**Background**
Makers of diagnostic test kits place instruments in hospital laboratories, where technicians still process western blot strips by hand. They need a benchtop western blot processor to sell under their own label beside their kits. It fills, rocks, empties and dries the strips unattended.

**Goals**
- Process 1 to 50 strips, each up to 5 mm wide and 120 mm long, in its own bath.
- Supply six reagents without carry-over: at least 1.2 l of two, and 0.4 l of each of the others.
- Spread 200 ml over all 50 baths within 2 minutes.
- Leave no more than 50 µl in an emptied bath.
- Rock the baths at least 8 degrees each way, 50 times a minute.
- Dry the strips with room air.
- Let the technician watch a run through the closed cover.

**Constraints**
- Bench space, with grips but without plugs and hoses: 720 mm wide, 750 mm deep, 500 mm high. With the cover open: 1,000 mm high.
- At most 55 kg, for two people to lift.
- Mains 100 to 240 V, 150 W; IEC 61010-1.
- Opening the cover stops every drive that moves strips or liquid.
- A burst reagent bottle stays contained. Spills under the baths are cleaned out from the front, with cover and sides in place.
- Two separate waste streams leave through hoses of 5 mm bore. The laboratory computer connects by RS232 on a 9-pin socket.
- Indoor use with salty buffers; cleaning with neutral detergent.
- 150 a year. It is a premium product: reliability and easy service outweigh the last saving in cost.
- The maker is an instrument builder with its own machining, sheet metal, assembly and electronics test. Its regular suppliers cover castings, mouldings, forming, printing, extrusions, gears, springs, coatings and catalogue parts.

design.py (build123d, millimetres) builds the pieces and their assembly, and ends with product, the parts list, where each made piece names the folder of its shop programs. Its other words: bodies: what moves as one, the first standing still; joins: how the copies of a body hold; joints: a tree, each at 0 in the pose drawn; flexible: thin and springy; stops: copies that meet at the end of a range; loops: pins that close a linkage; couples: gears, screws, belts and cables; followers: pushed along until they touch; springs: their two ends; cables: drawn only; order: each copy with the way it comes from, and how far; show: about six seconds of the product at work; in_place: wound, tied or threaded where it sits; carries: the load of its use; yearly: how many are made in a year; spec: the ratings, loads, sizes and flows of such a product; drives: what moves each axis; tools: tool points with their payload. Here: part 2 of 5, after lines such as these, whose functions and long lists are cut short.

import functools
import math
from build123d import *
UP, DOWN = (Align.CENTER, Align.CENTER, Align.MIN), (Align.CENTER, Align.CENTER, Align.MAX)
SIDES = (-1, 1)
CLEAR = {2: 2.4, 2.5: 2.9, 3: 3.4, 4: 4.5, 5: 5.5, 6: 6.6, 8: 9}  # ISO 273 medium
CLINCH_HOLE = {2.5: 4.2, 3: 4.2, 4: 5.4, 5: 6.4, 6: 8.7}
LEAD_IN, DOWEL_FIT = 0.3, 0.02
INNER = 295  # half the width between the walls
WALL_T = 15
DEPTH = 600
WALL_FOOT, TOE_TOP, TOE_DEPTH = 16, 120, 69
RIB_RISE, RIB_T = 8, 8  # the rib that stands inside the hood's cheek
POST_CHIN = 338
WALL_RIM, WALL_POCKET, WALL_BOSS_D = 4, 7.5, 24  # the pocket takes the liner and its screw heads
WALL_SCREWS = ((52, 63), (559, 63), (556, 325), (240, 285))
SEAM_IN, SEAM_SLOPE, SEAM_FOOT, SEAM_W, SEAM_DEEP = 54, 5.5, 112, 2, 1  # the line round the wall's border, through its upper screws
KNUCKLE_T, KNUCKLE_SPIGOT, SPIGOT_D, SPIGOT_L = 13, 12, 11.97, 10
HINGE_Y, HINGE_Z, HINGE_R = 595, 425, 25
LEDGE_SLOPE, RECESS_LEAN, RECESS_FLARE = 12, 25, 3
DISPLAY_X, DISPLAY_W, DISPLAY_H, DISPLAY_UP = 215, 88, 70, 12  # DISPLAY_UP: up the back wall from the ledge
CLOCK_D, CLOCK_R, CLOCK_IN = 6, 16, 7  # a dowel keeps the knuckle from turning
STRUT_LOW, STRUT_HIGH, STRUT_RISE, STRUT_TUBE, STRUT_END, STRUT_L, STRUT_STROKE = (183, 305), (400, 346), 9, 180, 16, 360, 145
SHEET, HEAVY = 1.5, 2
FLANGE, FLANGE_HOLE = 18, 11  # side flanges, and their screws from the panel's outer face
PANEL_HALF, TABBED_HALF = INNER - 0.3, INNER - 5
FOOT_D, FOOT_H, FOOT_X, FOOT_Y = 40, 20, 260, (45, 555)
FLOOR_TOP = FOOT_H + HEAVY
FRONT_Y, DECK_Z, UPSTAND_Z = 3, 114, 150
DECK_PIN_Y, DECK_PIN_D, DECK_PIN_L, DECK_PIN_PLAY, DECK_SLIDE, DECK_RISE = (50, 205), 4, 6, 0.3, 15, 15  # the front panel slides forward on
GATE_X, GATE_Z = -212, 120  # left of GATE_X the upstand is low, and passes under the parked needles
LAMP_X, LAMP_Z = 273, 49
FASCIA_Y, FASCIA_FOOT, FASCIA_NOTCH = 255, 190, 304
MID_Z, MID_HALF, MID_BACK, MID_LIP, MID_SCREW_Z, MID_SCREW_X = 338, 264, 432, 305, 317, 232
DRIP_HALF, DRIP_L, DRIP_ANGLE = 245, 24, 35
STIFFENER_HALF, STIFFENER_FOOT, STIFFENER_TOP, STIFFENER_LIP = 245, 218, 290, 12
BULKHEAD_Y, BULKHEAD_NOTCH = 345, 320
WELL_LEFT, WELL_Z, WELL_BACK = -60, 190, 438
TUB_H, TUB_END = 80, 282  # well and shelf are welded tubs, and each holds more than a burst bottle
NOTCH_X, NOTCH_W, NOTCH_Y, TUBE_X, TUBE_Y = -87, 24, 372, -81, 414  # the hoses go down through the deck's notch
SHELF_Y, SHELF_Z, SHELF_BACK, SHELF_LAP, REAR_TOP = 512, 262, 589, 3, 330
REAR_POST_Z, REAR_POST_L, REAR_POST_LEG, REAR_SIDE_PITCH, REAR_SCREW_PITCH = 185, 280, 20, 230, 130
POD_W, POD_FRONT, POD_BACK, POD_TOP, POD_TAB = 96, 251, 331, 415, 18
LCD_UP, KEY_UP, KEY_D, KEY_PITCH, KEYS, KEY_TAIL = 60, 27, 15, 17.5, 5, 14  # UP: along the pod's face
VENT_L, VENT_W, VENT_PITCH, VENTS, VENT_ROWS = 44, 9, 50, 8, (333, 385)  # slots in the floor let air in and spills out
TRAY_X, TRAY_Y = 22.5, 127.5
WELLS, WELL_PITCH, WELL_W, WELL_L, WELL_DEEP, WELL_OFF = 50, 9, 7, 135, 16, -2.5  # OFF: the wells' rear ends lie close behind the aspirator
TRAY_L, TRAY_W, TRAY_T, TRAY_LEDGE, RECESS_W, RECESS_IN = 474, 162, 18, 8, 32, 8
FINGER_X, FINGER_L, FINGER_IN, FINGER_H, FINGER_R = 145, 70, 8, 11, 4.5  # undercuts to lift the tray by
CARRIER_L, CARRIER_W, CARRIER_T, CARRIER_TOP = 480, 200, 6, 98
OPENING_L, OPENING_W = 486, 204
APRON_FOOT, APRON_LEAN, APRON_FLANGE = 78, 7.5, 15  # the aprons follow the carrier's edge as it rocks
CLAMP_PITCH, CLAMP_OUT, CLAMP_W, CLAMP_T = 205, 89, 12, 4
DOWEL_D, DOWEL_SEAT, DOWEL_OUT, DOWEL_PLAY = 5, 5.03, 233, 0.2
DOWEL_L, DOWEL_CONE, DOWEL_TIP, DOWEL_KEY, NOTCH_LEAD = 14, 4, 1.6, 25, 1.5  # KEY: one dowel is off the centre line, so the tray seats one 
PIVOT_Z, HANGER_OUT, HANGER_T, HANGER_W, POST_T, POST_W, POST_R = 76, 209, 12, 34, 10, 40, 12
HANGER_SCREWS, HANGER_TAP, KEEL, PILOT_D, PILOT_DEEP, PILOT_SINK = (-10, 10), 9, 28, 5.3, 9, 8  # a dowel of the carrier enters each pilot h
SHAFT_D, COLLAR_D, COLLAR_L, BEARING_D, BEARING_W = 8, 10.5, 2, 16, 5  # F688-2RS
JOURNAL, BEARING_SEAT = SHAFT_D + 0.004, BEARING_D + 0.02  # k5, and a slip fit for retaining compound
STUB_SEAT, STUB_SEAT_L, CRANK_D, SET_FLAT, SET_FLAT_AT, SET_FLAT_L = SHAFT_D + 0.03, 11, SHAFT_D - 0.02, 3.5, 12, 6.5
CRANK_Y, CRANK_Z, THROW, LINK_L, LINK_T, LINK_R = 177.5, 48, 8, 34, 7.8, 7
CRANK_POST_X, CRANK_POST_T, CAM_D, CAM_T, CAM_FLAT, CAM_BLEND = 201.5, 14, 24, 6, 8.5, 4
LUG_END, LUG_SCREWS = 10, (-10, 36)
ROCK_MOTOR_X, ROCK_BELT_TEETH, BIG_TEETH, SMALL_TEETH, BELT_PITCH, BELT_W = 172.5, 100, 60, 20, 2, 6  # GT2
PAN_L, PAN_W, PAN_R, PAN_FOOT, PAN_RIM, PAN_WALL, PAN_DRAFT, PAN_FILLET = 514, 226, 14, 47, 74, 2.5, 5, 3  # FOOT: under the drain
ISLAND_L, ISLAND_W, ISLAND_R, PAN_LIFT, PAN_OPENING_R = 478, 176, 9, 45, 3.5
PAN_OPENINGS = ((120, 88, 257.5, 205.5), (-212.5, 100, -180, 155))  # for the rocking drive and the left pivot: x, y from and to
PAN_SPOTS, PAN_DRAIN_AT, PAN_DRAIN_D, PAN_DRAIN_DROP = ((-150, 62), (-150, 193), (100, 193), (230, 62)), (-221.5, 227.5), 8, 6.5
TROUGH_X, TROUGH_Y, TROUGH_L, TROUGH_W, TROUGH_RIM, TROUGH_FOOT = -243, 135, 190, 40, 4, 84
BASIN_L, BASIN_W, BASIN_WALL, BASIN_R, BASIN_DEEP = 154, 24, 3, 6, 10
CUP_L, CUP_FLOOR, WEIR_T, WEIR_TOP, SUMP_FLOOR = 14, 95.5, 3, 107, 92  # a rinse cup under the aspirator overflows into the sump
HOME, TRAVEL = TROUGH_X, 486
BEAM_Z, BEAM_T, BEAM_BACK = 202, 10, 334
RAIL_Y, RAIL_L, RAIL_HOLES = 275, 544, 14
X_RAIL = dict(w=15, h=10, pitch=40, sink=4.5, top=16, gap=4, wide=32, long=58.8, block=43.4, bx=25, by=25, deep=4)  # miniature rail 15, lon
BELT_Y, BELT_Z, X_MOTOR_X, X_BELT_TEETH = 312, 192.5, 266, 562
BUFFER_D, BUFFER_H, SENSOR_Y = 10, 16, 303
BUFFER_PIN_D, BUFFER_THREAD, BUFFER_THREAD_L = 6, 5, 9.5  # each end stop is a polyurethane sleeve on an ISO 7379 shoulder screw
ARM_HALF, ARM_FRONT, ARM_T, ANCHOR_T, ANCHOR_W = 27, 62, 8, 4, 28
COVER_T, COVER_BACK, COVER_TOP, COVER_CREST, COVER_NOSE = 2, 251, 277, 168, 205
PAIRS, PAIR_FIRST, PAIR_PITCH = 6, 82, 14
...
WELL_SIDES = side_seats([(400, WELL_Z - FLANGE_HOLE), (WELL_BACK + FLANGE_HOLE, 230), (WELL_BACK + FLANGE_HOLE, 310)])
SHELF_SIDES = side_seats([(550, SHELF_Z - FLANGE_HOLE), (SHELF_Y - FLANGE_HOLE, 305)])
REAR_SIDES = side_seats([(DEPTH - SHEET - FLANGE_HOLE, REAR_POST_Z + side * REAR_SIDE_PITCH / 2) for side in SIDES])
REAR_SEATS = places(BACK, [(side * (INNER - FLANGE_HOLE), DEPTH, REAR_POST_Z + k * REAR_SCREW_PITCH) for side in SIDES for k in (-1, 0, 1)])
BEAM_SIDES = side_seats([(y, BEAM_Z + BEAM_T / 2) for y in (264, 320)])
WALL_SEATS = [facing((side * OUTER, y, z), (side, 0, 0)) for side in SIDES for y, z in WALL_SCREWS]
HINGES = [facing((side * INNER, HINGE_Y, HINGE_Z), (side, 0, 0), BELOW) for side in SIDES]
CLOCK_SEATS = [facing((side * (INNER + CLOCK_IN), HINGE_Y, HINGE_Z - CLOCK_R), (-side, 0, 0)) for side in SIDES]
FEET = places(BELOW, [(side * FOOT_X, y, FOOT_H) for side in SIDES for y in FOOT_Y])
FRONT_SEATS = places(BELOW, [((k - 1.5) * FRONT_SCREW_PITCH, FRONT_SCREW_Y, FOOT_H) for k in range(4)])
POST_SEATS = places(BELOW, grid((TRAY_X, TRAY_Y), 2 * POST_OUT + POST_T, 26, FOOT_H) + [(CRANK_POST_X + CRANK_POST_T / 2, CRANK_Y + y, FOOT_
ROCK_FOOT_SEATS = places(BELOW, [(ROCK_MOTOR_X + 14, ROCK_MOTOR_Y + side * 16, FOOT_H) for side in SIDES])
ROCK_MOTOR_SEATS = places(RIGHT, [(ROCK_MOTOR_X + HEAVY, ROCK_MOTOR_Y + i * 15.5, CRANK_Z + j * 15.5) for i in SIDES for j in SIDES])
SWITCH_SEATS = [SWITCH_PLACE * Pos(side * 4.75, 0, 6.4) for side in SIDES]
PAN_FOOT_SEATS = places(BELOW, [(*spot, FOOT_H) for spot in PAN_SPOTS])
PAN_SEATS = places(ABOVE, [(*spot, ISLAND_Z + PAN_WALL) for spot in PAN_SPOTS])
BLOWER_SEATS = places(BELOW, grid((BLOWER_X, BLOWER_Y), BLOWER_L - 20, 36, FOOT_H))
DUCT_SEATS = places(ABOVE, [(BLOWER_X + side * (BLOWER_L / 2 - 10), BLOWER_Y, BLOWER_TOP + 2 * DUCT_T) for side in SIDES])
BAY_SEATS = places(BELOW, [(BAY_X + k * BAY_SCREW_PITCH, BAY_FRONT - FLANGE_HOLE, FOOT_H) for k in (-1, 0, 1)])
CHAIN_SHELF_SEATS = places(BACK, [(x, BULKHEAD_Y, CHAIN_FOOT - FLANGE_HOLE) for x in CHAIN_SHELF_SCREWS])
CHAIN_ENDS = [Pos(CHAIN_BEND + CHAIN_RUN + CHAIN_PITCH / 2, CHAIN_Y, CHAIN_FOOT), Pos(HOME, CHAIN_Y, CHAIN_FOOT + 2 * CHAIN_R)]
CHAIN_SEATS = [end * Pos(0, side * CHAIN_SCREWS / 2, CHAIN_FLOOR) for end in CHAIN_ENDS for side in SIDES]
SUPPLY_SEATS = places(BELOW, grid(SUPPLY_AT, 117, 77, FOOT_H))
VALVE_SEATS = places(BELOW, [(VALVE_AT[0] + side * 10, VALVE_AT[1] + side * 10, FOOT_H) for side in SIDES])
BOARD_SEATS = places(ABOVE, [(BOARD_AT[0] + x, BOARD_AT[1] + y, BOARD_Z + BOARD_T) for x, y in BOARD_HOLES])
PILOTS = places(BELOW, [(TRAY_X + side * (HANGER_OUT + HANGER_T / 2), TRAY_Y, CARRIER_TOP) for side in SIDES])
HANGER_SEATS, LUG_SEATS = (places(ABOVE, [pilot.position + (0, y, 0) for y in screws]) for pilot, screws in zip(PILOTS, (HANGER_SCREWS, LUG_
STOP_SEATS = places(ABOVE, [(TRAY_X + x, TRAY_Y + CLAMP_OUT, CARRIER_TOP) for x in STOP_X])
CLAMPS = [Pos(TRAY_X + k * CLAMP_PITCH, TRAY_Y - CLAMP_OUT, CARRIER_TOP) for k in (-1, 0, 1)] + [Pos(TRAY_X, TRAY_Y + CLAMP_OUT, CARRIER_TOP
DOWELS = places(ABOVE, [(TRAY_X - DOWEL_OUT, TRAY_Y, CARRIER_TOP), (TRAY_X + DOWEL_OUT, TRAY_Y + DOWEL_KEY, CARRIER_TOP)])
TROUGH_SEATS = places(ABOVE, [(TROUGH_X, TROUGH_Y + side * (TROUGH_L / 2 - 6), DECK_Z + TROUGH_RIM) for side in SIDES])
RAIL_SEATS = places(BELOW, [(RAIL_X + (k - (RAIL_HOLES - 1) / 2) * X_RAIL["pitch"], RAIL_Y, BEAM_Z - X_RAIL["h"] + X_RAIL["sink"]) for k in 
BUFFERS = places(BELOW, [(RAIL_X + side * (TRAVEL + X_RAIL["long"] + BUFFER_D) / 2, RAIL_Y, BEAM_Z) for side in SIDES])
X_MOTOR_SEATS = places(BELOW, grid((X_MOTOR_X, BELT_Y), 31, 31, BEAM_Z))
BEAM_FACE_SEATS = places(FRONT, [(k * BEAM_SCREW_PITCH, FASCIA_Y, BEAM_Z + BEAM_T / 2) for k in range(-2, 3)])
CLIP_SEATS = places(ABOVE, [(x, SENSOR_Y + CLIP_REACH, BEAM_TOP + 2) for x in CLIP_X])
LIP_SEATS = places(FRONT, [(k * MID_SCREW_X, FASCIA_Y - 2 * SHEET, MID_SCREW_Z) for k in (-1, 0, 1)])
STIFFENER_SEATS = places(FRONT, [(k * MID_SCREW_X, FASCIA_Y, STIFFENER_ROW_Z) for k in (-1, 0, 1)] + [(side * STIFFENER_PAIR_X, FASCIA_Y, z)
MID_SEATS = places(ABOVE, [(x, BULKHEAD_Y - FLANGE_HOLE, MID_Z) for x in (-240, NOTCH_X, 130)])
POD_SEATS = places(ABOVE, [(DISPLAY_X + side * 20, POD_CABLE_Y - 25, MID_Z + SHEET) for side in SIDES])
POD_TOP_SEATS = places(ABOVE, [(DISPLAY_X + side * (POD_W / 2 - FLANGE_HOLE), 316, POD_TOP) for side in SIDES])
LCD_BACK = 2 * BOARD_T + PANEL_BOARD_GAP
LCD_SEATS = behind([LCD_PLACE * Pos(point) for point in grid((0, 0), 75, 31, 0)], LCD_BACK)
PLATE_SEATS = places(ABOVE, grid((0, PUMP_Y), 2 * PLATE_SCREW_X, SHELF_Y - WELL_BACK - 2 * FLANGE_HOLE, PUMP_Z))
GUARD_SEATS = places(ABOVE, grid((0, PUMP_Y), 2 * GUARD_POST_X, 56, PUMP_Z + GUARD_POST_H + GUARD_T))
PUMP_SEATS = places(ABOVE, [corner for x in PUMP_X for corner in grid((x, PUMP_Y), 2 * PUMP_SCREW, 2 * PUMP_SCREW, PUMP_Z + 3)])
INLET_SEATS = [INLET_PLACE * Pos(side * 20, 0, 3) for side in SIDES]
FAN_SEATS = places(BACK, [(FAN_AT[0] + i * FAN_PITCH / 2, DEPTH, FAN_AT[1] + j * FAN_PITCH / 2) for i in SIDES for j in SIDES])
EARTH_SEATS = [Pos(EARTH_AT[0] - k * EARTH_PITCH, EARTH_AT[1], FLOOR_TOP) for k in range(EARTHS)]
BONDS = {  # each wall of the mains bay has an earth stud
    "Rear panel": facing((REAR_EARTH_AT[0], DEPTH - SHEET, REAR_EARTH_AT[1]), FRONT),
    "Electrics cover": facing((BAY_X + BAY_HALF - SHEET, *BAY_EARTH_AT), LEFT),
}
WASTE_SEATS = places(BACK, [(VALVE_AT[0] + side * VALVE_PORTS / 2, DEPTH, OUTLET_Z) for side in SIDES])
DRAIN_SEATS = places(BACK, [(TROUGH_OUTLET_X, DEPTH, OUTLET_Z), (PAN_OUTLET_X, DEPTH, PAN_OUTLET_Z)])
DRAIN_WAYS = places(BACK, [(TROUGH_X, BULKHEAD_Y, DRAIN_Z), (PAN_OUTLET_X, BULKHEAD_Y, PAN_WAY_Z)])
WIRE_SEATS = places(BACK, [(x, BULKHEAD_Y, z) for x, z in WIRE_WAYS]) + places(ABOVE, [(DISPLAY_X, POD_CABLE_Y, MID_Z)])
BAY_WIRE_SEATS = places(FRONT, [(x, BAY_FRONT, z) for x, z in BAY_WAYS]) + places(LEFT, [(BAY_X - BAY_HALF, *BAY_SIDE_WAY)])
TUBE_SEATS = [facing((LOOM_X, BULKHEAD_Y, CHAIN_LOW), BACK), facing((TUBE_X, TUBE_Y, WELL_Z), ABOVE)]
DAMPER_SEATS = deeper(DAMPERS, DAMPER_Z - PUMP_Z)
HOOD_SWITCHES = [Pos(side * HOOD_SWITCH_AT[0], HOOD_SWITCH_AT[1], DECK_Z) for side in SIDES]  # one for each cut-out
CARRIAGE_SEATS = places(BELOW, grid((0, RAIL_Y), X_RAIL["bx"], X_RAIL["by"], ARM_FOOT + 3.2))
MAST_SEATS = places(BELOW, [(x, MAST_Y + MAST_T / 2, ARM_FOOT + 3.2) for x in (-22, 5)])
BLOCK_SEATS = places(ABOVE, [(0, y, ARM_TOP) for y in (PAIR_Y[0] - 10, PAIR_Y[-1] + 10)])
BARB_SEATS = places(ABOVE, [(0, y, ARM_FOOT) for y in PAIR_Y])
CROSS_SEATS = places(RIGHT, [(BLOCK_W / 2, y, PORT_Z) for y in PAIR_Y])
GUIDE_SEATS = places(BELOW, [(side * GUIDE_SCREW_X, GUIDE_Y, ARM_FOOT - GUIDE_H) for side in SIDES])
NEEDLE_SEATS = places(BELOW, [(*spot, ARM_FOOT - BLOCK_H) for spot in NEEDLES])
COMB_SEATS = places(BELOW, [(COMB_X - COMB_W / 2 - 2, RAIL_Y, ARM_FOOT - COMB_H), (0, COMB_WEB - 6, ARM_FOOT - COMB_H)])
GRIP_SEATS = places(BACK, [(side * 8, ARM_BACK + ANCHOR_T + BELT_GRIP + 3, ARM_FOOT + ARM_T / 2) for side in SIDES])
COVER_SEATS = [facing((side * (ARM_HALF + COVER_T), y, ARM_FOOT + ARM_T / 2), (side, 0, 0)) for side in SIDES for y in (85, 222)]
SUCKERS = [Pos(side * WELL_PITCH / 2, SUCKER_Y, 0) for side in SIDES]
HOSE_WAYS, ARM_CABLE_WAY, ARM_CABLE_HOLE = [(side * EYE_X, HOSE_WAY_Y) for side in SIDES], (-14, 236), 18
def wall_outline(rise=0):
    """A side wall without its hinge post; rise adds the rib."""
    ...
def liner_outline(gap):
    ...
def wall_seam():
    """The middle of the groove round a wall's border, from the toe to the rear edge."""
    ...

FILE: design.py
def make_right_wall():
    inside, post, seam = Plane.YZ.offset(INNER), HINGE_Y - HINGE_R, wall_seam()
    with BuildPart() as wall:
        with BuildSketch(inside) as blank:
            add(wall_outline(RIB_RISE))
            add(outline([(post, POST_CHIN), (HINGE_Y + HINGE_R, POST_CHIN), (HINGE_Y + HINGE_R, HINGE_Z), (post, HINGE_Z)]))
            with Locations((HINGE_Y, HINGE_Z)):
                Circle(HINGE_R)
            corners = [v for v in blank.vertices() if v.Y < HINGE_Z - 1 and not TOE_DEPTH < v.X < post - 1]
            fillet([v for v in corners if v.X > 1], 5.5)  # all but the toe's front corners
            fillet([v for v in blank.vertices() if v.X < 1], 2)
        extrude(amount=WALL_T)
        with BuildSketch(inside.offset(RIB_T)) as rebate:
            add(outline([(TOE_DEPTH - 40, TOE_TOP), (post, TOE_TOP), (post, HINGE_Z), (TOE_DEPTH - 40, HINGE_Z)]))
            add(wall_outline(), mode=Mode.SUBTRACT)
            fillet([v for v in rebate.vertices() if v.X > TOE_DEPTH - 1 and (v.Y < TOE_TOP + 1 or v.X > post - 1) and v.Y < HINGE_Z - 1], 5.5)
        extrude(amount=WALL_T, mode=Mode.SUBTRACT)
        with BuildSketch(inside):
            add(liner_outline(0))
        extrude(amount=WALL_POCKET, mode=Mode.SUBTRACT)
        with BuildSketch(inside.offset(HEAVY)):
            with Locations(*WALL_SCREWS):
                Circle(WALL_BOSS_D / 2)
        extrude(amount=WALL_POCKET - HEAVY)
        with BuildSketch(inside.offset(WALL_T)):
            make_face(seam.offset_2d(SEAM_W / 2).edges())
        extrude(amount=-SEAM_DEEP, mode=Mode.SUBTRACT)
        countersink(WALL_SEATS[4:], 5, WALL_T)
        drill(deeper(HINGES[1:], -WALL_T), KNUCKLE_SPIGOT, WALL_T)
        drill(deeper(CLOCK_SEATS[1:], -CLOCK_IN), CLOCK_D, CLOCK_IN + 1.5)
    return wall.part


def make_left_wall():
    with BuildPart() as wall:
        add(mirror(make_right_wall(), about=Plane.YZ, mode=Mode.PRIVATE))
    return wall.part


def make_liner():
    """The chassis' side plate, alike on both sides."""
    screws = FLOOR_SIDES + BULKHEAD_SIDES + WELL_SIDES + SHELF_SIDES + REAR_SIDES + BEAM_SIDES
    with BuildPart() as liner:
        with BuildSketch(Plane.YZ):
            add(liner_outline(0.5))
            for spots, d in (([(s.position.Y, s.position.Z) for s in screws if s.position.X > 0], CLEAR[4]), (WALL_SCREWS, CLINCH_HOLE[5]), ([STRUT_LOW], CLINCH_HOLE[6]), ([(y, DECK_Z - FLANGE_HOLE) for y in DECK_PIN_Y], DECK_PIN_D)):
                with Locations(*spots):
                    Circle(d / 2, mode=Mode.SUBTRACT)
        extrude(amount=HEAVY)
    return liner.part


def make_floor_pan():
    """A tab at its rear edge carries the outlets, so that the rear panel comes off without them."""
    left, right = OUTLET_TAB_X
    with BuildPart() as floor:
        with BuildSketch(Plane.XY.offset(FOOT_H)):
            half = INNER - 3 * HEAVY
            add(outline([(-half, FRONT_Y + 2), (half, FRONT_Y + 2), (half, DEPTH - 2), (-half, DEPTH - 2)], 2))
            with Locations(*[(s.position.X, s.position.Y) for s in ROCK_FOOT_SEATS]):  # the rocking belt is tightened in these
                SlotCenterToCenter(5, CLEAR[4], rotation=90, mode=Mode.SUBTRACT)
            with Locations(*[(BLOWER_X, y) for y in VENT_ROWS]):
                with GridLocations(VENT_PITCH, 1, VENTS, 1):
                    SlotOverall(VENT_L, VENT_W, mode=Mode.SUBTRACT)
            with Locations(((left + right) / 2, DEPTH)):
                Rectangle(right - left + 2 * HEAVY, 6 * HEAVY, mode=Mode.SUBTRACT)
        extrude(amount=HEAVY)
        with BuildSketch(Plane.YZ.offset(left)):
            add(folded([(DEPTH, OUTLET_TAB_TOP), (DEPTH, FOOT_H), (DEPTH - 5 * HEAVY, FOOT_H)], HEAVY))
        extrude(amount=right - left)
        fold_sides(Plane.XY.offset(FOOT_H), 28, DEPTH - 24, HEAVY, leg=FLANGE + 2)
        clinch(FLOOR_SIDES, HEAVY, t=HEAVY)
        drill(FEET, CLEAR[8], HEAVY)
        drill(FRONT_SEATS + POST_SEATS + PAN_FOOT_SEATS + BLOWER_SEATS + VALVE_SEATS + BAY_SEATS, CLEAR[4], HEAVY)
        drill(SUPPLY_SEATS, CLEAR[3], HEAVY)
        clinch(BOARD_SEATS, BOARD_T + BOARD_LIFT, 3, HEAVY)
        drill(EARTH_SEATS, 4, HEAVY)
        drill(WASTE_SEATS + DRAIN_SEATS, 10.2, HEAVY)
    return floor.part


def make_front_panel():
    """The base's front, which runs on as the work deck round the tray. With the carrier and the four screws below it out, it comes off to the front and bares pan and drive."""
    top, slot = DECK_Z - FLANGE_HOLE + DECK_PIN_D / 2, DECK_PIN_D + DECK_PIN_PLAY
    with BuildPart() as panel:
        with BuildSketch(Plane.YZ):
            add(folded([(FRONT_Y + 20, FLOOR_TOP), (FRONT_Y, FLOOR_TOP), (FRONT_Y, DECK_Z), (FASCIA_Y, DECK_Z), (FASCIA_Y, UPSTAND_Z)], SHEET))
        extrude(amount=PANEL_HALF, both=True)
        fold_sides(Plane((0, 0, DECK_Z), LEFT, BELOW), 30, FASCIA_Y - 20)
        with BuildSketch(Plane.YZ):  # hooked slots for the liners' pins
            with Locations(*[(y + DECK_SLIDE / 2, top - slot / 2) for y in DECK_PIN_Y]):
                SlotCenterToCenter(DECK_SLIDE + 1, slot)
            with Locations(*[(y + DECK_SLIDE, top - slot / 2) for y in DECK_PIN_Y]):
                Rectangle(slot + 1, FLANGE, align=(Align.CENTER, Align.MAX))
        extrude(amount=INNER, both=True, mode=Mode.SUBTRACT)
        with Locations((GATE_X, FASCIA_Y, GATE_Z)):
            Box(INNER, 4 * SHEET, UPSTAND_Z, align=(Align.MAX, Align.CENTER, Align.MIN), mode=Mode.SUBTRACT)
        with BuildSketch(Plane.XY.offset(DECK_Z)):
            with Locations((TRAY_X, TRAY_Y)):
                RectangleRounded(OPENING_L, OPENING_W, 2)
            with Locations((TROUGH_X, TROUGH_Y)):
                RectangleRounded(BASIN_W + 2 * BASIN_WALL + 1, BASIN_L + 2 * BASIN_WALL + 5, 4)
        extrude(amount=-SHEET, mode=Mode.SUBTRACT)
        clinch(FRONT_SEATS, HEAVY)
        clinch(TROUGH_SEATS, TROUGH_RIM, 3)
        drill([facing((LAMP_X, FRONT_Y, LAMP_Z), FRONT)], 10.2, SHEET)
        drill(HOOD_SWITCHES, 8.2, SHEET)
    return panel.part


def make_table_apron():
    """Drawn in front of the table's axis. Two of them line the deck's opening, so that neither a finger nor a clamp gets past the carrier."""
    knee, length, root = (-OPENING_W / 2, DECK_Z - SHEET), (DECK_Z - SHEET - APRON_FOOT) / cos(APRON_LEAN), 4 * SHEET
    wall = Plane((0, *knee), RIGHT, (0, cos(APRON_LEAN), -sin(APRON_LEAN))).offset(-SHEET)
    high, low = (tuple(wall.from_local_coords((0, down, 3 * SHEET)))[1:] for down in (root, length))
    with BuildPart() as apron:
        with BuildSketch(Plane.YZ):
            add(folded([(knee[0] - APRON_FLANGE, knee[1]), knee, polar(knee, length, 270 - APRON_LEAN)], SHEET))
        extrude(amount=OPENING_L / 2 - 2 * SHEET, both=True)
        fold_sides(wall, root, length, half=OPENING_L / 2 + SHEET, leg=3 * SHEET)
        for side in SIDES:  # the cheeks reach to the axis
            with BuildSketch(Plane.YZ.offset(side * OPENING_L / 2)):
                add(outline([low, (-1, low[1]), (-1, knee[1] - 0.5), (high[0] + 1, knee[1] - 0.5), high]))
            extrude(amount=side * SHEET)
    return apron.part


def shouldered(foot, notch, top, low=None):
    """An upright panel whose upper corners make way for the struts, and its lower ones for the floor's flanges."""
    right = [(TABBED_HALF, foot), (TABBED_HALF, low), (PANEL_HALF, low)] if low else [(PANEL_HALF, foot)]
    right += [(PANEL_HALF, notch), (MID_HALF, notch), (MID_HALF, top)] if notch else [(PANEL_HALF, top)]
    return outline(right + [(-x, z) for x, z in right[::-1]])


def make_fascia():
    """Lifts out, after the middle deck, to bare the beam and the belt."""
    face = Plane((0, FASCIA_Y, 0), LEFT, BACK)
    with BuildPart() as fascia:
        extrude(face * shouldered(FASCIA_FOOT, FASCIA_NOTCH, MID_Z - 2 * SHEET - 0.5), amount=SHEET, dir=BACK)
        clinch(LIP_SEATS, 2 * SHEET)
        drill(BEAM_FACE_SEATS + STIFFENER_SEATS, CLEAR[4], SHEET)
    return fascia.part


def make_fascia_stiffener():
    face = FASCIA_Y + SHEET
    with BuildPart() as stiffener:
        with BuildSketch(Plane.YZ):
            add(folded([(face + STIFFENER_LIP, STIFFENER_FOOT), (face, STIFFENER_FOOT), (face, STIFFENER_TOP), (face + STIFFENER_LIP, STIFFENER_TOP)], SHEET))
        extrude(amount=STIFFENER_HALF, both=True)
        clinch(STIFFENER_SEATS, SHEET)
    return stiffener.part


def make_drip_strip():
    knee = (FASCIA_Y - SHEET, MID_LIP + 1)
    with BuildPart() as strip:
        with BuildSketch(Plane.YZ):
            add(folded([(knee[0], MID_SCREW_Z + 8), knee, polar(knee, DRIP_L, 270 - DRIP_ANGLE)], SHEET))
        extrude(amount=DRIP_HALF, both=True)
        drill(LIP_SEATS, CLEAR[4], SHEET)
    return strip.part


def make_middle_deck():
    with BuildPart() as deck:
        with BuildSketch(Plane.YZ):
            add(folded([(FASCIA_Y - SHEET, MID_LIP), (FASCIA_Y - SHEET, MID_Z), (MID_BACK, MID_Z)], SHEET))
        extrude(amount=MID_HALF, both=True)
        with BuildSketch(Plane.XY.offset(MID_Z)):
            add(outline([(WELL_LEFT, BULKHEAD_Y + 1), (INNER, BULKHEAD_Y + 1), (INNER, DEPTH), (WELL_LEFT, DEPTH)], 4))
            with Locations((NOTCH_X, NOTCH_Y)):
                RectangleRounded(NOTCH_W, 100, 8, align=(Align.CENTER, Align.MIN))
        extrude(amount=-SHEET, mode=Mode.SUBTRACT)
        drill(deeper(LIP_SEATS, SHEET) + MID_SEATS, CLEAR[4], SHEET)
        clinch(POD_SEATS, SHEET)
        drill(WIRE_SEATS[2:], WIRE_HOLE, SHEET)
    return deck.part


def make_bulkhead():
    """Stiffens the chassis, and parts the tray's room from the rear."""
    face, top = Plane((0, BULKHEAD_Y - SHEET, 0), LEFT, BACK), MID_Z - SHEET
    with BuildPart() as wall:
        extrude(face * shouldered(FLOOR_TOP + 0.5, BULKHEAD_NOTCH, BULKHEAD_NOTCH + 5, FLOOR_TOP + 22), amount=SHEET, dir=BACK)
        with BuildSketch(Plane.YZ):
            add(folded([(BULKHEAD_Y - FLANGE, top), (BULKHEAD_Y, top), (BULKHEAD_Y, BULKHEAD_NOTCH)], SHEET))
        extrude(amount=MID_HALF, both=True)
        fold_sides(face, 55, BULKHEAD_NOTCH - 12)
        clinch(BULKHEAD_SIDES, HEAVY)
        clinch(MID_SEATS, SHEET)
        drill(CHAIN_SHELF_SEATS, CLEAR[4], SHEET)
        drill(WIRE_SEATS[:2] + TUBE_SEATS[:1], WIRE_HOLE, SHEET)
        drill(DRAIN_WAYS, 16, SHEET)
    return wall.part


def make_chain_shelf():
    """The energy chain's lower run lies on it."""
    back = BULKHEAD_Y - SHEET
    with BuildPart() as shelf:
        with BuildSketch(Plane.YZ.offset(CHAIN_SHELF_X[0])):
            add(folded([(CHAIN_SHELF_Y, CHAIN_FOOT), (back, CHAIN_FOOT), (back, CHAIN_FOOT - FLANGE)], SHEET))
        extrude(amount=CHAIN_SHELF_X[1] - CHAIN_SHELF_X[0])
        clinch(CHAIN_SHELF_SEATS, SHEET)
        clinch(CHAIN_SEATS[:2], CHAIN_FLOOR, 3)
    return shelf.part


def make_bottle_well():
    """The tub for the large bottles, whose back wall carries the pump plate. The hoses pass its floor outside the tub."""
    with BuildPart() as well:
        with BuildSketch(Plane.YZ):
            add(folded([(WELL_FRONT, WELL_Z + TUB_H), (WELL_FRONT, WELL_Z), (WELL_BACK, WELL_Z), (WELL_BACK, BRACKET_TOP), (WELL_BACK + FLANGE - 1, BRACKET_TOP)], SHEET))
        extrude(amount=TABBED_HALF, both=True)
        fold_sides(Plane((0, 0, WELL_Z), LEFT, BELOW), 380, 420)
        fold_sides(Plane((0, WELL_BACK, 0), LEFT, BACK), 215, 325)
        clinch(WELL_SIDES, HEAVY)
        clinch(PLATE_SEATS[::2], PUMP_PLATE_T)
        drill(deeper(GUARD_SEATS[::2], GUARD_T + GUARD_POST_H + PUMP_PLATE_T), CLEAR[5], SHEET)  # room for the guard screws' tips
        drill(TUBE_SEATS[1:], WIRE_HOLE, SHEET)
    return well.part


def make_bottle_shelf():
    """The tub for the small bottles; its rear wall laps over the rear panel."""
    top = REAR_TOP + SHEET + 0.5
    with BuildPart() as shelf:
        with BuildSketch(Plane.YZ):
            add(folded([(SHELF_Y - FLANGE + 1, BRACKET_TOP), (SHELF_Y, BRACKET_TOP), (SHELF_Y, SHELF_Z), (SHELF_BACK, SHELF_Z), (SHELF_BACK, top), (DEPTH + SHELF_LAP, top)], SHEET))
        extrude(amount=TABBED_HALF, both=True)
        fold_sides(Plane((0, 0, SHELF_Z), LEFT, BELOW), 530, 570)
        fold_sides(Plane((0, SHELF_Y, 0), RIGHT, FRONT), 285, 318)
        clinch(SHELF_SIDES, HEAVY)
        clinch(PLATE_SEATS[1::2], PUMP_PLATE_T)
        drill(deeper(GUARD_SEATS[1::2], GUARD_T + GUARD_POST_H + PUMP_PLATE_T), CLEAR[5], SHEET)
    return shelf.part


def tub_end(front, back, floor, top):
    """It is seal welded into a folded channel."""
    with BuildPart() as end:
        with BuildSketch(Plane.YZ) as plate:
            add(outline([(front, floor), (back, floor), (back, top), (front, top)]))
            fillet(plate.vertices().group_by(Axis.Y)[0], SHEET)
        extrude(amount=SHEET)
    return end.part


def make_well_end():
    return tub_end(WELL_FRONT, WELL_BACK, WELL_Z, WELL_Z + TUB_H)


def make_shelf_end():
    return tub_end(SHELF_Y, SHELF_BACK, SHELF_Z, REAR_TOP - 1)


def make_electrics_cover():
    """Three walls round supply, inlet and main board, open only to the rear panel. Cables enter by sealed grommets, and no hose does."""
    left, right, foot, half = BAY_X - BAY_HALF, BAY_X + BAY_HALF, FLOOR_TOP + SHEET, BAY_HALF - 4 * SHEET
    knee, end = (tuple(ROOF.from_local_coords((0, along, -2 * SHEET)))[1:] for along in (4 * SHEET, ROOF_L + 1))
    across = Plane(ROOF.from_local_coords((0, FLANGE, 0)), RIGHT, -ROOF.y_dir)
    with BuildPart() as cover:
        with BuildSketch(Plane.XY.offset(FLOOR_TOP + 0.5)):
            add(folded([(right, BAY_BACK), (right, BAY_FRONT), (left, BAY_FRONT), (left, BAY_BACK)], SHEET))
        extrude(amount=BAY_TOP)
        with BuildSketch(Plane.YZ):
            add(outline([(0, knee[1]), knee, end, (end[0], 2 * BAY_TOP), (0, 2 * BAY_TOP)]))
        extrude(amount=INNER, both=True, mode=Mode.SUBTRACT)
        with Locations((BAY_X, BAY_FRONT, FLOOR_TOP)):  # reliefs beside the foot
            Box(2 * (half + SHEET), 4 * SHEET, 3 * SHEET, align=UP, mode=Mode.SUBTRACT)
        with BuildSketch(Plane.YZ.offset(BAY_X)):
            add(folded([(BAY_FRONT - FLANGE, foot), (BAY_FRONT, foot), (BAY_FRONT, foot + 4 * SHEET)], SHEET))
        extrude(amount=half, both=True)
        for side in SIDES:  # flanges for the roof
            flange = folded([(side * BAY_HALF, -4 * SHEET), (side * BAY_HALF, 0), (side * (BAY_HALF - ROOF_FLANGE), 0)][::-side], SHEET)
            extrude(across * flange, amount=ROOF_L - FLANGE - 2 * SHEET, dir=ROOF.y_dir)
        clinch(BAY_SEATS, HEAVY)
        drill(BAY_WIRE_SEATS, WIRE_HOLE, SHEET)
        drill([BONDS["Electrics cover"]], 4, SHEET)
    return cover.part


def make_electrics_roof():
    """A shallow chute: its side lips lead a leak forward, and it drips off the front lip, well before the wall."""
    back, knee = (tuple(ROOF.from_local_coords((0, along, 0)))[1:] for along in (ROOF_L, -EAVE))
    with BuildPart() as roof:
        with BuildSketch(Plane.YZ.offset(BAY_X)):
            add(folded([back, knee, (knee[0], knee[1] - DRIP_LIP)], SHEET))
        extrude(amount=BAY_HALF + VERGE, both=True)
        fold_sides(ROOF, 4 * SHEET - EAVE, ROOF_L, half=BAY_HALF + VERGE, leg=VERGE_LIP)
    return roof.part


def make_rear_post():
    """Drawn in the right corner; the left one is the same piece upside down."""
    back = DEPTH - SHEET
    with BuildPart() as post:
        with BuildSketch(Plane.XY.offset(REAR_POST_Z)):
            add(folded([(INNER - REAR_POST_LEG, back), (INNER, back), (INNER, back - REAR_POST_LEG)], SHEET))
        extrude(amount=REAR_POST_L / 2, both=True)
        clinch(REAR_SIDES[2:], HEAVY)
        clinch(REAR_SEATS[3:], SHEET)
    return post.part

def make_rear_panel():
    """Comes off from behind, for the fuses, the board and the supply."""
    face = Plane((0, DEPTH, 0), RIGHT, FRONT)
    with BuildPart() as panel:
        with BuildSketch(face):
            add(shouldered(FOOT_H, None, REAR_TOP))
            with Locations((sum(OUTLET_TAB_X) / 2, OUTLET_TAB_TOP + 0.5)):  # clears the outlets' tab
                Rectangle(OUTLET_TAB_X[1] - OUTLET_TAB_X[0] + 1, OUTLET_TAB_TOP, align=(Align.CENTER, Align.MAX), mode=Mode.SUBTRACT)
            with Locations(INLET_AT):
                RectangleRounded(27.9, 47.9, 1, mode=Mode.SUBTRACT)  # IEC 60320 C14 inlet
            with Locations((BOARD_AT[0] + PORT_X, BOARD_Z + BOARD_T + 6.3)):
                RectangleRounded(32, 14, 1, mode=Mode.SUBTRACT)  # 9-pin D-sub
            for k in range(-4, 5):  # the fan's grille
                with Locations((FAN_AT[0] + 8 * k, FAN_AT[1])):
                    SlotOverall(round(2 * math.sqrt(38**2 - (8 * k) ** 2)), 5, rotation=90, mode=Mode.SUBTRACT)
            with Locations((-FAN_AT[0], FAN_AT[1])):  # air inlet
                with GridLocations(10, 1, 12, 1):
                    SlotOverall(60, 5, rotation=90, mode=Mode.SUBTRACT)
        extrude(amount=SHEET, dir=FRONT)
        clinch(INLET_SEATS, 3, 3)
        drill(FAN_SEATS + REAR_SEATS, CLEAR[4], SHEET)
        drill([BONDS["Rear panel"]], 4, SHEET)
    return panel.part


@functools.cache
def pan_body(inset):
    """The drip pan as a full body, before trimming; with inset it is the room inside, and so the forming tool."""
    over, swell = 10, inset - PAN_WALL
    flare = over * tan(PAN_DRAFT) - inset
    with BuildPart() as island:
        with BuildSketch(Plane.XY.offset(ISLAND_Z + inset)):
            with Locations((TRAY_X, TRAY_Y)):
                RectangleRounded(ISLAND_L + 2 * swell, ISLAND_W + 2 * swell, ISLAND_R + swell)
        extrude(amount=PAN_FOOT - ISLAND_Z - over, taper=-PAN_DRAFT)
        fillet(island.edges().group_by(Axis.Z)[-1], PAN_FILLET + inset)
    with BuildPart() as body:
        with BuildSketch(Plane.XY.offset(PAN_RIM + over)):
            with Locations((TRAY_X, TRAY_Y)):
                RectangleRounded(PAN_L + 2 * flare, PAN_W + 2 * flare, PAN_R + flare)
        extrude(amount=PAN_FOOT - PAN_RIM - over - 1, taper=PAN_DRAFT)
        add(island.part, mode=Mode.SUBTRACT)
        split(bisect_by=GUTTER.offset(inset))
        fillet(body.faces().sort_by(Axis.Z)[0].edges(), PAN_FILLET - swell)
    return body.part


def make_drip_pan():
    """One vacuum-formed skin. Its gutter falls from all sides to the drain in its rear left corner."""
    with BuildPart() as pan:
        add(pan_body(0))
        add(pan_body(PAN_WALL), mode=Mode.SUBTRACT)
        split(bisect_by=Plane.XY.offset(PAN_RIM), keep=Keep.BOTTOM)
        with BuildSketch(Plane.XY.offset(PAN_RIM)):
            for x0, y0, x1, y1 in PAN_OPENINGS:
                add(outline([(x0, y0), (x1, y0), (x1, y1), (x0, y1)], PAN_OPENING_R))
        extrude(amount=PAN_FOOT - PAN_RIM, mode=Mode.SUBTRACT)
        drill(PAN_SEATS, CLEAR[4], PAN_WALL)
        drill([Pos(*PAN_DRAIN_AT, PAN_FOOT + PAN_WALL + 1)], PAN_DRAIN_D + 0.1, PAN_WALL + 2)
    return pan.part


def make_duct_base():
    """Lies on the cross-flow fan, and shuts the air's way to the front and at both ends."""
    half, leg, foot = DUCT_L / 2 + 0.5 + DUCT_T, 3 * DUCT_T, BLOWER_TOP + 4 * DUCT_T
    with BuildPart() as base:
        with BuildSketch(Plane.YZ.offset(BLOWER_X)):
            add(folded([(DUCT_FOOT, BLOWER_TOP), (DUCT_FRONT, BLOWER_TOP), (DUCT_FRONT, DUCT_KNEE)], DUCT_T))
        extrude(amount=half - leg, both=True)
        fold_sides(Plane((BLOWER_X, DUCT_FRONT, 0), LEFT, BACK), foot, DUCT_KNEE, DUCT_T, half, leg)
        for side in SIDES:
            with BuildSketch(Plane.YZ.offset(BLOWER_X + side * half)):
                add(outline([(DUCT_FRONT + leg, BLOWER_TOP + DUCT_T), (DUCT_BACK, BLOWER_TOP + DUCT_T), (DUCT_BACK, DUCT_KNEE), (DUCT_FRONT + leg, DUCT_TOP - leg)]))
            extrude(amount=-side * DUCT_T)
        with BuildSketch(Plane.XY.offset(BLOWER_TOP)):  # the fan's mouth
            with Locations((BLOWER_X, DUCT_BACK)):
                RectangleRounded(BLOWER_L - 40, 18, 1, align=(Align.CENTER, Align.MAX))
        extrude(amount=DUCT_T, mode=Mode.SUBTRACT)
        drill(deeper(DUCT_SEATS, DUCT_T), CLEAR[4], DUCT_T)
    return base.part


def make_air_duct():
    """Leads the cross-flow fan's air up behind the deck's upstand, and turns it forward along all the wells."""
    foot = BLOWER_TOP + DUCT_T
    with BuildPart() as duct:
        with BuildSketch(Plane.YZ.offset(BLOWER_X)):
            add(folded([(DUCT_FOOT, foot), (DUCT_BACK, foot), (DUCT_BACK, DUCT_KNEE), (DUCT_FRONT, DUCT_TOP), DUCT_LIP], DUCT_T))
        extrude(amount=DUCT_L / 2, both=True)
        drill(DUCT_SEATS, CLEAR[4], DUCT_T)
    return duct.part


def make_pod_base():
    top = POD_TOP - SHEET
    front = lambda z: POD_FRONT + (z - MID_Z) * tan(RECESS_LEAN) + 2
    with BuildPart() as pod:
        with BuildSketch(Plane((DISPLAY_X, POD_BACK - 2 * SHEET - 0.3, 0), RIGHT, FRONT)):
            half = POD_W / 2
            add(folded([(half - POD_TAB, top), (half, top), (half, MID_Z), (-half, MID_Z), (-half, top), (POD_TAB - half, top)], SHEET))
        extrude(amount=POD_BACK - POD_FRONT)
        with BuildSketch(Plane.YZ):
            low, high, tab = MID_Z + 2 * SHEET + 1, top - 2 * SHEET - 1, POD_TOP_SEATS[0].position.Y - 10
            add(outline([(0, MID_Z - 1), (front(low) + 1, MID_Z - 1), (front(low) + 1, low + 2), (front(high), high), (tab, high), (tab, POD_TOP), (0, POD_TOP)]))
        extrude(amount=INNER, mode=Mode.SUBTRACT)
        drill(POD_SEATS, CLEAR[4], SHEET)
        drill(deeper(WIRE_SEATS[2:], -SHEET), WIRE_HOLE + 8, SHEET)
        clinch(POD_TOP_SEATS, SHEET, 3)
    return pod.part


def make_pod_cover():
    with BuildPart() as cover:
        with BuildSketch(Plane.YZ.offset(DISPLAY_X)):
            foot, crest = (POD_FRONT + (z - MID_Z) * tan(RECESS_LEAN) for z in (MID_Z + 1, POD_TOP))
            add(folded([(foot, MID_Z + 1), (crest, POD_TOP), (POD_BACK, POD_TOP), (POD_BACK, MID_Z + 1)], SHEET))
        extrude(amount=POD_W / 2, both=True)
        with BuildSketch(POD_FACE):
            with Locations((0, LCD_UP)):
                RectangleRounded(64, 15, 1)
            with Locations((0, KEY_TAIL)):  # for the keypad's tail
                SlotOverall(20, 3)
        extrude(amount=-SHEET, mode=Mode.SUBTRACT)
        clinch(LCD_SEATS, LCD_BACK + 10 - SHEET, 2.5)
        drill(POD_TOP_SEATS, CLEAR[3], SHEET)
        heads = [seat.position for seat in LCD_SEATS]  # a key reaches the display's screws through the back
        drill(places(BACK, [(p.X, POD_BACK, p.Z - (POD_BACK - p.Y) * tan(RECESS_LEAN)) for p in heads]), 7, SHEET)
    return cover.part


def make_pump_plate():
    with BuildPart() as plate:
        with BuildSketch(Plane.XY.offset(PUMP_Z)):
            with Locations((0, PUMP_Y)):
                RectangleRounded(2 * TABBED_HALF + 2, SHELF_Y - WELL_BACK, 3)
            with Locations(*[(x, PUMP_Y) for x in (SPARE_X, *PUMP_X)]):
                Circle(PUMP_HOLE / 2, mode=Mode.SUBTRACT)
        extrude(amount=-PUMP_PLATE_T)
        drill(PLATE_SEATS, CLEAR[4], PUMP_PLATE_T)
        drill(deeper(PUMP_SEATS, 3), 3, PUMP_PLATE_T)
        drill(DAMPER_SEATS, 10.2, PUMP_PLATE_T)
        drill(deeper(GUARD_SEATS, GUARD_T + GUARD_POST_H), 4, PUMP_PLATE_T)
    return plate.part


def make_pump_guard():
    with BuildPart() as guard:
        with BuildSketch(Plane.XY.offset(PUMP_Z + GUARD_POST_H)):
            with Locations((0, PUMP_Y)):
                RectangleRounded(2 * GUARD_HALF, SHELF_Y - WELL_BACK - 2, 3)
        extrude(amount=GUARD_T)
        drill(GUARD_SEATS, 5, GUARD_T)
    return guard.part


def make_wash_trough():
    """Its rim lies on the deck at z = 0. What the needles dispense runs back into the rinse cup, and over the weir to the drain."""
    foot, end = TROUGH_FOOT - DECK_Z, TROUGH_Y + BASIN_L / 2
    cup = (SUCKER_Y - CUP_L / 2, SUCKER_Y + CUP_L / 2)
    with BuildPart() as trough:
        with BuildSketch():
            RectangleRounded(TROUGH_W, TROUGH_L, 3)
        extrude(amount=TROUGH_RIM)
        with BuildSketch():
            RectangleRounded(BASIN_W + 2 * BASIN_WALL, BASIN_L + 2 * BASIN_WALL + 4, 5)
        extrude(amount=foot)
        for front, back, floor in ((end - BASIN_L, end, DECK_Z + TROUGH_RIM - BASIN_DEEP), (cup[0], end, WEIR_TOP), (*cup, CUP_FLOOR), (SUMP_FRONT, end, SUMP_FLOOR)):
            with BuildSketch(Plane.XY.offset(floor - DECK_Z)):
                with Locations((0, (front + back) / 2 - TROUGH_Y)):
                    RectangleRounded(BASIN_W, back - front, BASIN_R)
            extrude(amount=-foot, mode=Mode.SUBTRACT)
        drill(moved(TROUGH_SEATS, (-TROUGH_X, -TROUGH_Y, -DECK_Z)), CLEAR[3], TROUGH_RIM)
        drill([Pos(0, DRAIN_Y - TROUGH_Y, SUMP_FLOOR - DECK_Z)], 6, SUMP_FLOOR - TROUGH_FOOT)
    return trough.part


# Tray and rocking table
def make_tray():
    notches = [(math.copysign(TRAY_L / 2, s.position.X - TRAY_X), s.position.Y - TRAY_Y) for s in DOWELS]
    with BuildPart() as tray:
        with BuildSketch():
            RectangleRounded(TRAY_L, TRAY_W, 4)
            with Locations(*notches):  # these drop over the dowels
                SlotCenterToCenter(TRAY_L - 2 * DOWEL_OUT, DOWEL_D + 2 * DOWEL_PLAY, mode=Mode.SUBTRACT)
        extrude(amount=TRAY_T)
        with BuildSketch():
            with Locations(*notches):
                SlotCenterToCenter(TRAY_L - 2 * DOWEL_OUT, DOWEL_D + 2 * (DOWEL_PLAY + NOTCH_LEAD))
        extrude(amount=NOTCH_LEAD + 1, taper=45, mode=Mode.SUBTRACT)
        with BuildSketch():
            with GridLocations(2 * FINGER_X, TRAY_W, 2, 2):
                RectangleRounded(FINGER_L, 2 * FINGER_IN, FINGER_R)
        extrude(amount=FINGER_H, mode=Mode.SUBTRACT)
        with BuildSketch(Plane.XY.offset(TRAY_T)):
            with Locations((0, WELL_OFF)):
                with GridLocations(WELL_PITCH, 1, WELLS, 1):
                    SlotOverall(WELL_L, WELL_W, rotation=90)
        extrude(amount=-WELL_DEEP, mode=Mode.SUBTRACT)
        with BuildSketch(Plane.XY.offset(TRAY_LEDGE)):  # recesses in which the clamps swing clear
            with Locations(*[(c.position.X - TRAY_X, math.copysign(TRAY_W / 2, c.position.Y - TRAY_Y)) for c in CLAMPS]):
                RectangleRounded(RECESS_W, 2 * RECESS_IN, 3.5)
        extrude(amount=TRAY_T, mode=Mode.SUBTRACT)
    return tray.part


def make_carrier():
    own = (-TRAY_X, -TRAY_Y, -CARRIER_TOP)
    with BuildPart() as carrier:
        with BuildSketch():
            RectangleRounded(CARRIER_L, CARRIER_W, 4)
        extrude(amount=-CARRIER_T)
        countersink(moved(HANGER_SEATS + LUG_SEATS, own), 4, CARRIER_T)
        drill(moved(CLAMPS + STOP_SEATS, own), 4, CARRIER_T)
        drill(moved(DOWELS + behind(PILOTS, 0), own), DOWEL_D, CARRIER_T)
    return carrier.part


def make_tray_dowel():
    """Its cone leads home from 3 mm off: two point up for the tray, two down for the carrier itself."""
    r = DOWEL_SEAT / 2
    with BuildPart() as dowel:
        add(turned([(0, 0), (r - LEAD_IN, 0), (r, LEAD_IN), (r, DOWEL_L - DOWEL_CONE), (DOWEL_TIP / 2, DOWEL_L), (0, DOWEL_L)]))
    return dowel.part


def make_tray_clamp():
    """Its heel stands on the carrier, its nose on the tray's recess; the screw is at the origin. One turn of the screw lets it swing aside."""
    heel, nose = -9, CLAMP_OUT - TRAY_W / 2 + RECESS_IN - 2
    with BuildPart() as clamp:
        with BuildSketch(Plane.XY.offset(TRAY_LEDGE)):
            add(outline([(-CLAMP_W / 2, heel), (CLAMP_W / 2, heel), (CLAMP_W / 2, nose), (-CLAMP_W / 2, nose)], 2))
            Circle(CLEAR[4] / 2, mode=Mode.SUBTRACT)
        extrude(amount=CLAMP_T)
        with BuildSketch():
            add(outline([(-CLAMP_W / 2, heel), (CLAMP_W / 2, heel), (CLAMP_W / 2, heel + 5), (-CLAMP_W / 2, heel + 5)], 2))
        extrude(amount=TRAY_LEDGE)
    return clamp.part


def table_bracket(points, screws):
    """The table's axis is z; the carrier lies at +y, on two screws and over a pilot hole."""
    top = CARRIER_FOOT - PIVOT_Z
    pilot = facing((0, top, -HANGER_T / 2), BACK)
    with BuildPart() as bracket:
        with BuildSketch():
            add(outline([(points[0][0], top), *points, (points[-1][0], top)], 1))
            Circle(SHAFT_D / 2, mode=Mode.SUBTRACT)
        extrude(amount=-HANGER_T)
        tap(places(BACK, [(x, top, -HANGER_T / 2) for x in screws]), 4, HANGER_TAP)
        drill([pilot], PILOT_D, PILOT_DEEP)
        with Locations(pilot):
            Cone(PILOT_D / 2, PILOT_SINK / 2, (PILOT_SINK - PILOT_D) / 2, align=DOWN, mode=Mode.SUBTRACT)
    return bracket.part


def make_hanger():
    """The left one. Its keel keeps it upright while the carrier is off."""
    return table_bracket([(-HANGER_W / 2, -KEEL), (HANGER_W / 2, -KEEL)], HANGER_SCREWS)


def make_stub_shaft():
    seat, journal, end = STUB_SEAT / 2, JOURNAL / 2, COLLAR_L + BEARING_W + 1
    with BuildPart() as stub:
        add(turned([(0, -STUB_SEAT_L), (seat - LEAD_IN, -STUB_SEAT_L), (seat, LEAD_IN - STUB_SEAT_L), (seat, 0), (COLLAR_D / 2, 0), (COLLAR_D / 2, COLLAR_L), (journal, COLLAR_L), (journal, end - LEAD_IN), (journal - LEAD_IN, end), (0, end)]))
    return stub.part


def make_pivot_post():
    """The bearing's axis is z; the floor lies at -y."""
    foot = FLOOR_TOP - PIVOT_Z
    with BuildPart() as post:
        with BuildSketch():
            with BuildLine():
                Polyline((-POST_R, 0), (-POST_W / 2, foot + 14), (-POST_W / 2, foot), (POST_W / 2, foot), (POST_W / 2, foot + 14), (POST_R, 0))
                ThreePointArc((POST_R, 0), (0, POST_R), (-POST_R, 0))
            make_face()
            Circle(BEARING_SEAT / 2, mode=Mode.SUBTRACT)
        extrude(amount=POST_T)
        tap(places(FRONT, [(side * 13, foot, POST_T / 2) for side in SIDES]), 4, 10)
    return post.part


def make_crank_post():
    foot = FLOOR_TOP - CRANK_Z
    with BuildPart() as post:
        with BuildSketch():
            add(outline([(-18, foot), (31, foot), (31, 6), (10, 13), (-10, 13), (-18, 4)], 1))
            Circle(BEARING_SEAT / 2, mode=Mode.SUBTRACT)
        extrude(amount=CRANK_POST_T)
        tap(places(FRONT, [(side * 12, foot, CRANK_POST_T / 2) for side in SIDES]), 4, 10)
        tap(places(ABOVE, [(s.position.Y - CRANK_Y, s.position.Z - CRANK_Z, CRANK_POST_T) for s in SWITCH_SEATS]), 2, 5)
    return post.part


def make_crank():
    """The disc stands on z = 0, with the crank pin at -x; its flat releases the home switch."""
    r, end, step = CRANK_D / 2, CRANK_END, CRANK_STEP
    with BuildPart() as crank:
        add(turned([(0, end), (r - LEAD_IN, end), (r, end + LEAD_IN), (r, step - 0.5), (JOURNAL / 2, step), (JOURNAL / 2, -1), (COLLAR_D / 2, -1), (COLLAR_D / 2, 0), (CAM_D / 2, 0), (CAM_D / 2, CAM_T), (0, CAM_T)]))
        with Locations((CAM_FLAT, 0, 0)):
            Box(CAM_D, CAM_D, CAM_T, align=(Align.MIN, Align.CENTER, Align.MIN), mode=Mode.SUBTRACT)
        fillet(crank.edges().filter_by(Axis.Z).filter_by_position(Axis.X, CAM_FLAT - 0.1, CAM_FLAT + 0.1), CAM_BLEND)
        with Locations((SET_FLAT, 0, end + SET_FLAT_AT)):  # flat for the pulley's set screw
            Box(2, SHAFT_D, SET_FLAT_L, align=(Align.MIN, Align.CENTER, Align.CENTER), mode=Mode.SUBTRACT)
        drill([Pos(-THROW, 0, CAM_T)], 4, CAM_T)
    return crank.part


def make_rock_link():
    with BuildPart() as link:
        with BuildSketch():
            with Locations((LINK_L / 2, 0)):
                SlotCenterToCenter(LINK_L, 2 * LINK_R)
            with Locations((0, 0), (LINK_L, 0)):
                Circle(2.55, mode=Mode.SUBTRACT)
        extrude(amount=LINK_T)
    return link.part


def make_rock_lug():
    """The right hanger and the link's lever in one, so that pivot and link hold it while the carrier is off."""
    x, y = CRANK_Y - TRAY_Y, LUG_Z - PIVOT_Z
    bracket = table_bracket([(-HANGER_W / 2, 2), (-7, -10), (7, -10), (x + LUG_END / 2, y - 7), (x + LUG_END, y)], LUG_SCREWS)
    with BuildPart() as lug:
        add(bracket)
        drill([Pos(x, y, 0)], 4, HANGER_T)
    return lug.part


def make_rock_motor_bracket():
    with BuildPart() as bracket:
        with BuildSketch(Plane((0, ROCK_MOTOR_Y, 0), RIGHT, FRONT)):
            add(folded([(ROCK_MOTOR_X + 23, FLOOR_TOP), (ROCK_MOTOR_X, FLOOR_TOP), (ROCK_MOTOR_X, CRANK_Z + 22)], HEAVY))
        extrude(amount=24, both=True)
        drill(ROCK_MOTOR_SEATS, CLEAR[3], HEAVY)
        drill([facing((ROCK_MOTOR_X + HEAVY, ROCK_MOTOR_Y, CRANK_Z), RIGHT)], 22.3, HEAVY)  # NEMA 17 pilot
        clinch(ROCK_FOOT_SEATS, HEAVY, t=HEAVY)
    return bracket.part


# Arm and its travel
def make_beam():
    front = FASCIA_Y + SHEET
    with BuildPart() as beam:
        with BuildSketch(Plane.XY.offset(BEAM_Z)):
            add(outline([(-INNER, front), (INNER, front), (INNER, BEAM_BACK), (-INNER, BEAM_BACK)]))
            with Locations((X_MOTOR_X, BELT_Y)):
                Circle(22.2 / 2, mode=Mode.SUBTRACT)  # NEMA 17 pilot
            with Locations((IDLER_X, BELT_Y)):  # the belt is tightened in this slot
                SlotCenterToCenter(8, CLEAR[5], mode=Mode.SUBTRACT)
        extrude(amount=BEAM_T)
        drill(deeper(RAIL_SEATS, X_RAIL["h"] - X_RAIL["sink"]), 3, BEAM_T)
        drill(deeper(CLIP_SEATS, 2), 3, BEAM_T)
        drill(BUFFERS, BUFFER_THREAD, BEAM_T)
        drill(X_MOTOR_SEATS, CLEAR[3], BEAM_T)
        drill([Pos(HOME, SENSOR_Y, BEAM_TOP)], 8.2, BEAM_T)
        tap(deeper(BEAM_SIDES, HEAVY), 4, 9)
        tap(deeper(BEAM_FACE_SEATS, SHEET), 4, 8)
    return beam.part


def make_arm_plate():
    with BuildPart() as plate:
        with BuildSketch(Plane.XY.offset(ARM_FOOT)):
            add(outline([(-ARM_HALF, ARM_FRONT), (ARM_HALF, ARM_FRONT), (ARM_HALF, ARM_BACK), (-ARM_HALF, ARM_BACK)], 3))
            with Locations((RACK_X - 2.5, MAST_Y - 7)):  # the rack dips through
                RectangleRounded(11, 9, 2.5, mode=Mode.SUBTRACT)
            with Locations((0, sum(PAIR_Y) / PAIRS)):
                RectangleRounded(36, PAIR_Y[-1] - PAIR_Y[0] + 2 * WINDOW_END, 6, mode=Mode.SUBTRACT)
        extrude(amount=ARM_T)
        drill(CARRIAGE_SEATS + MAST_SEATS, CLEAR[3], ARM_T)
        drill(deeper(CARRIAGE_SEATS + MAST_SEATS, -3.2), 6, 3.2)
        drill(BLOCK_SEATS, CLEAR[3], ARM_T)
        drill(deeper(SUCKERS, -ARM_TOP), SUCKER_D + 0.5, ARM_T)
        drill([Pos(*way, ARM_TOP) for way in HOSE_WAYS], HOSE_WAY_HOLE, ARM_T)
        drill([Pos(*ARM_CABLE_WAY, ARM_TOP)], ARM_CABLE_HOLE, ARM_T)
        drill(deeper(COMB_SEATS, COMB_H) + deeper(GUIDE_SEATS, GUIDE_H), 3, ARM_T)
        tap(deeper(COVER_SEATS, COVER_T), 3, 6)
        tap(deeper(GRIP_SEATS, ANCHOR_T + BELT_GRIP + 3), 3, 8.5)
    return plate.part


def make_belt_anchor():
    """Backs the belt; its upper edge is the home sensor's target."""
    with BuildPart() as anchor:
        with BuildSketch(Plane.XZ.offset(-ARM_BACK)):
            add(outline([(-ANCHOR_W / 2, ARM_FOOT - 3), (ANCHOR_W / 2, ARM_FOOT - 3), (ANCHOR_W / 2, BELT_Z + 5), (-ANCHOR_W / 2, BELT_Z + 5)], 2))
        extrude(amount=-ANCHOR_T)
        drill(GRIP_SEATS, CLEAR[3], 10)
    return anchor.part


def make_belt_grip():
    """Rocks on its heel and pinches the belt against the anchor."""
    foot = ARM_FOOT - 3
    with BuildPart() as grip:
        with BuildSketch(Plane.XZ.offset(-ARM_BACK - ANCHOR_T - BELT_GRIP)):
            add(outline([(-ANCHOR_W / 2, foot), (ANCHOR_W / 2, foot), (ANCHOR_W / 2, BELT_Z + 4), (-ANCHOR_W / 2, BELT_Z + 4)]))
        extrude(amount=-3)
        with Locations((0, ARM_BACK + ANCHOR_T, foot)):
            Box(ANCHOR_W, BELT_GRIP, 3, align=(Align.CENTER, Align.MIN, Align.MIN))
        drill(GRIP_SEATS, CLEAR[3], 3)
    return grip.part


def make_tube_comb():
    """Its outrigger carries the energy chain's moving end; each hose is threaded through a hole of its own. The cable drops into a slot, which the arm plate shuts."""
    foot, left, right, half = ARM_FOOT - COMB_H, -CHAIN_PITCH / 2, COMB_X + COMB_W / 2, CHAIN_PITCH / 2
    ledge, end = CHAIN_ENDS[1].position.Z, CHAIN_Y + CHAIN_W / 2
    with BuildPart() as comb:
        with BuildSketch(Plane.XZ.offset(-RAIL_Y)):
            add(outline([(left, foot), (right, foot), (right, ARM_FOOT), (left, ARM_FOOT)]))
            for k, d in enumerate(LANE_D):
                with Locations((COMB_X - lanes(k)[0], CHAIN_HIGH + COMB_RISE - lanes(k)[1])):
                    Circle((d + COMB_PLAY) / 2, mode=Mode.SUBTRACT)
                    if k == ARM_LANE:
                        Rectangle(d + COMB_PLAY, COMB_H, align=(Align.CENTER, Align.MIN), mode=Mode.SUBTRACT)
        extrude(amount=COMB_T / 2, both=True)
        with BuildSketch(Plane.YZ):
            add(outline([(RAIL_Y, foot), (end, foot), (end, ledge), (COMB_WEB, ledge), (COMB_WEB, ARM_FOOT), (RAIL_Y, ARM_FOOT)]))
        extrude(amount=half, both=True)
        drill(COMB_SEATS, CLEAR[3], COMB_H)
        drill(moved(deeper(CHAIN_SEATS[2:], CHAIN_FLOOR), (-HOME, 0, 0)), CLEAR[3], ledge - foot)
    return comb.part


def make_hose_guide():
    """Holds the hoses up under the arm, beside the aspirating needles and above their tips."""
    with BuildPart() as guide:
        with BuildSketch(Plane.XZ.offset(-GUIDE_Y)) as face:
            with Locations((0, ARM_FOOT)):
                Rectangle(2 * GUIDE_HALF, GUIDE_H, align=(Align.CENTER, Align.MAX))
            fillet(face.vertices().group_by(Axis.Y)[0], 5)
            with Locations(*[(side * EYE_X, EYE_Z) for side in SIDES]):
                Circle(EYE_D / 2, mode=Mode.SUBTRACT)
        extrude(amount=GUIDE_T / 2, both=True)
        chamfer(guide.edges().filter_by(GeomType.CIRCLE).filter_by(lambda edge: edge.is_closed), 0.5)
        drill(GUIDE_SEATS, CLEAR[3], GUIDE_H)
    return guide.part


def make_needle_block():
    """Each port feeds its pair of needles from the middle of a cross bore, whose plug leaves both branches alike. Needles and plugs are sealed with epoxy."""
    with BuildPart() as block:
        with BuildSketch(Plane.XY.offset(ARM_FOOT)):
            with Locations((0, sum(PAIR_Y) / PAIRS)):
                RectangleRounded(BLOCK_W, PAIR_Y[-1] - PAIR_Y[0] + 2 * BLOCK_END, 3)
        extrude(amount=-BLOCK_H)
        tap(deeper(BLOCK_SEATS, ARM_T), 3, 9)
        tap(BARB_SEATS, 5, PORT_DEEP)
        drill(BARB_SEATS, 2, BLOCK_H / 2)
        drill(CROSS_SEATS, CROSS_D, BLOCK_W / 2 + CROSS_HALF)
        drill(NEEDLE_SEATS, NEEDLE_BORE, BLOCK_H / 2)
        drill(NEEDLE_SEATS, NEEDLE_SEAT, NEEDLE_IN)
    return block.part


def make_dispensing_needle():
    with BuildPart() as needle:
        with BuildSketch():
            Circle(NEEDLE_D / 2)
            Circle(NEEDLE_D / 2 - NEEDLE_WALL, mode=Mode.SUBTRACT)
        extrude(amount=NEEDLE_L)
    return needle.part


def make_aspirating_needle():
    with BuildPart() as needle:
        with BuildSketch():
            Circle(SUCKER_D / 2)
            Circle(SUCKER_D / 2 - SUCKER_WALL, mode=Mode.SUBTRACT)
        extrude(amount=SUCKER_L)
    return needle.part
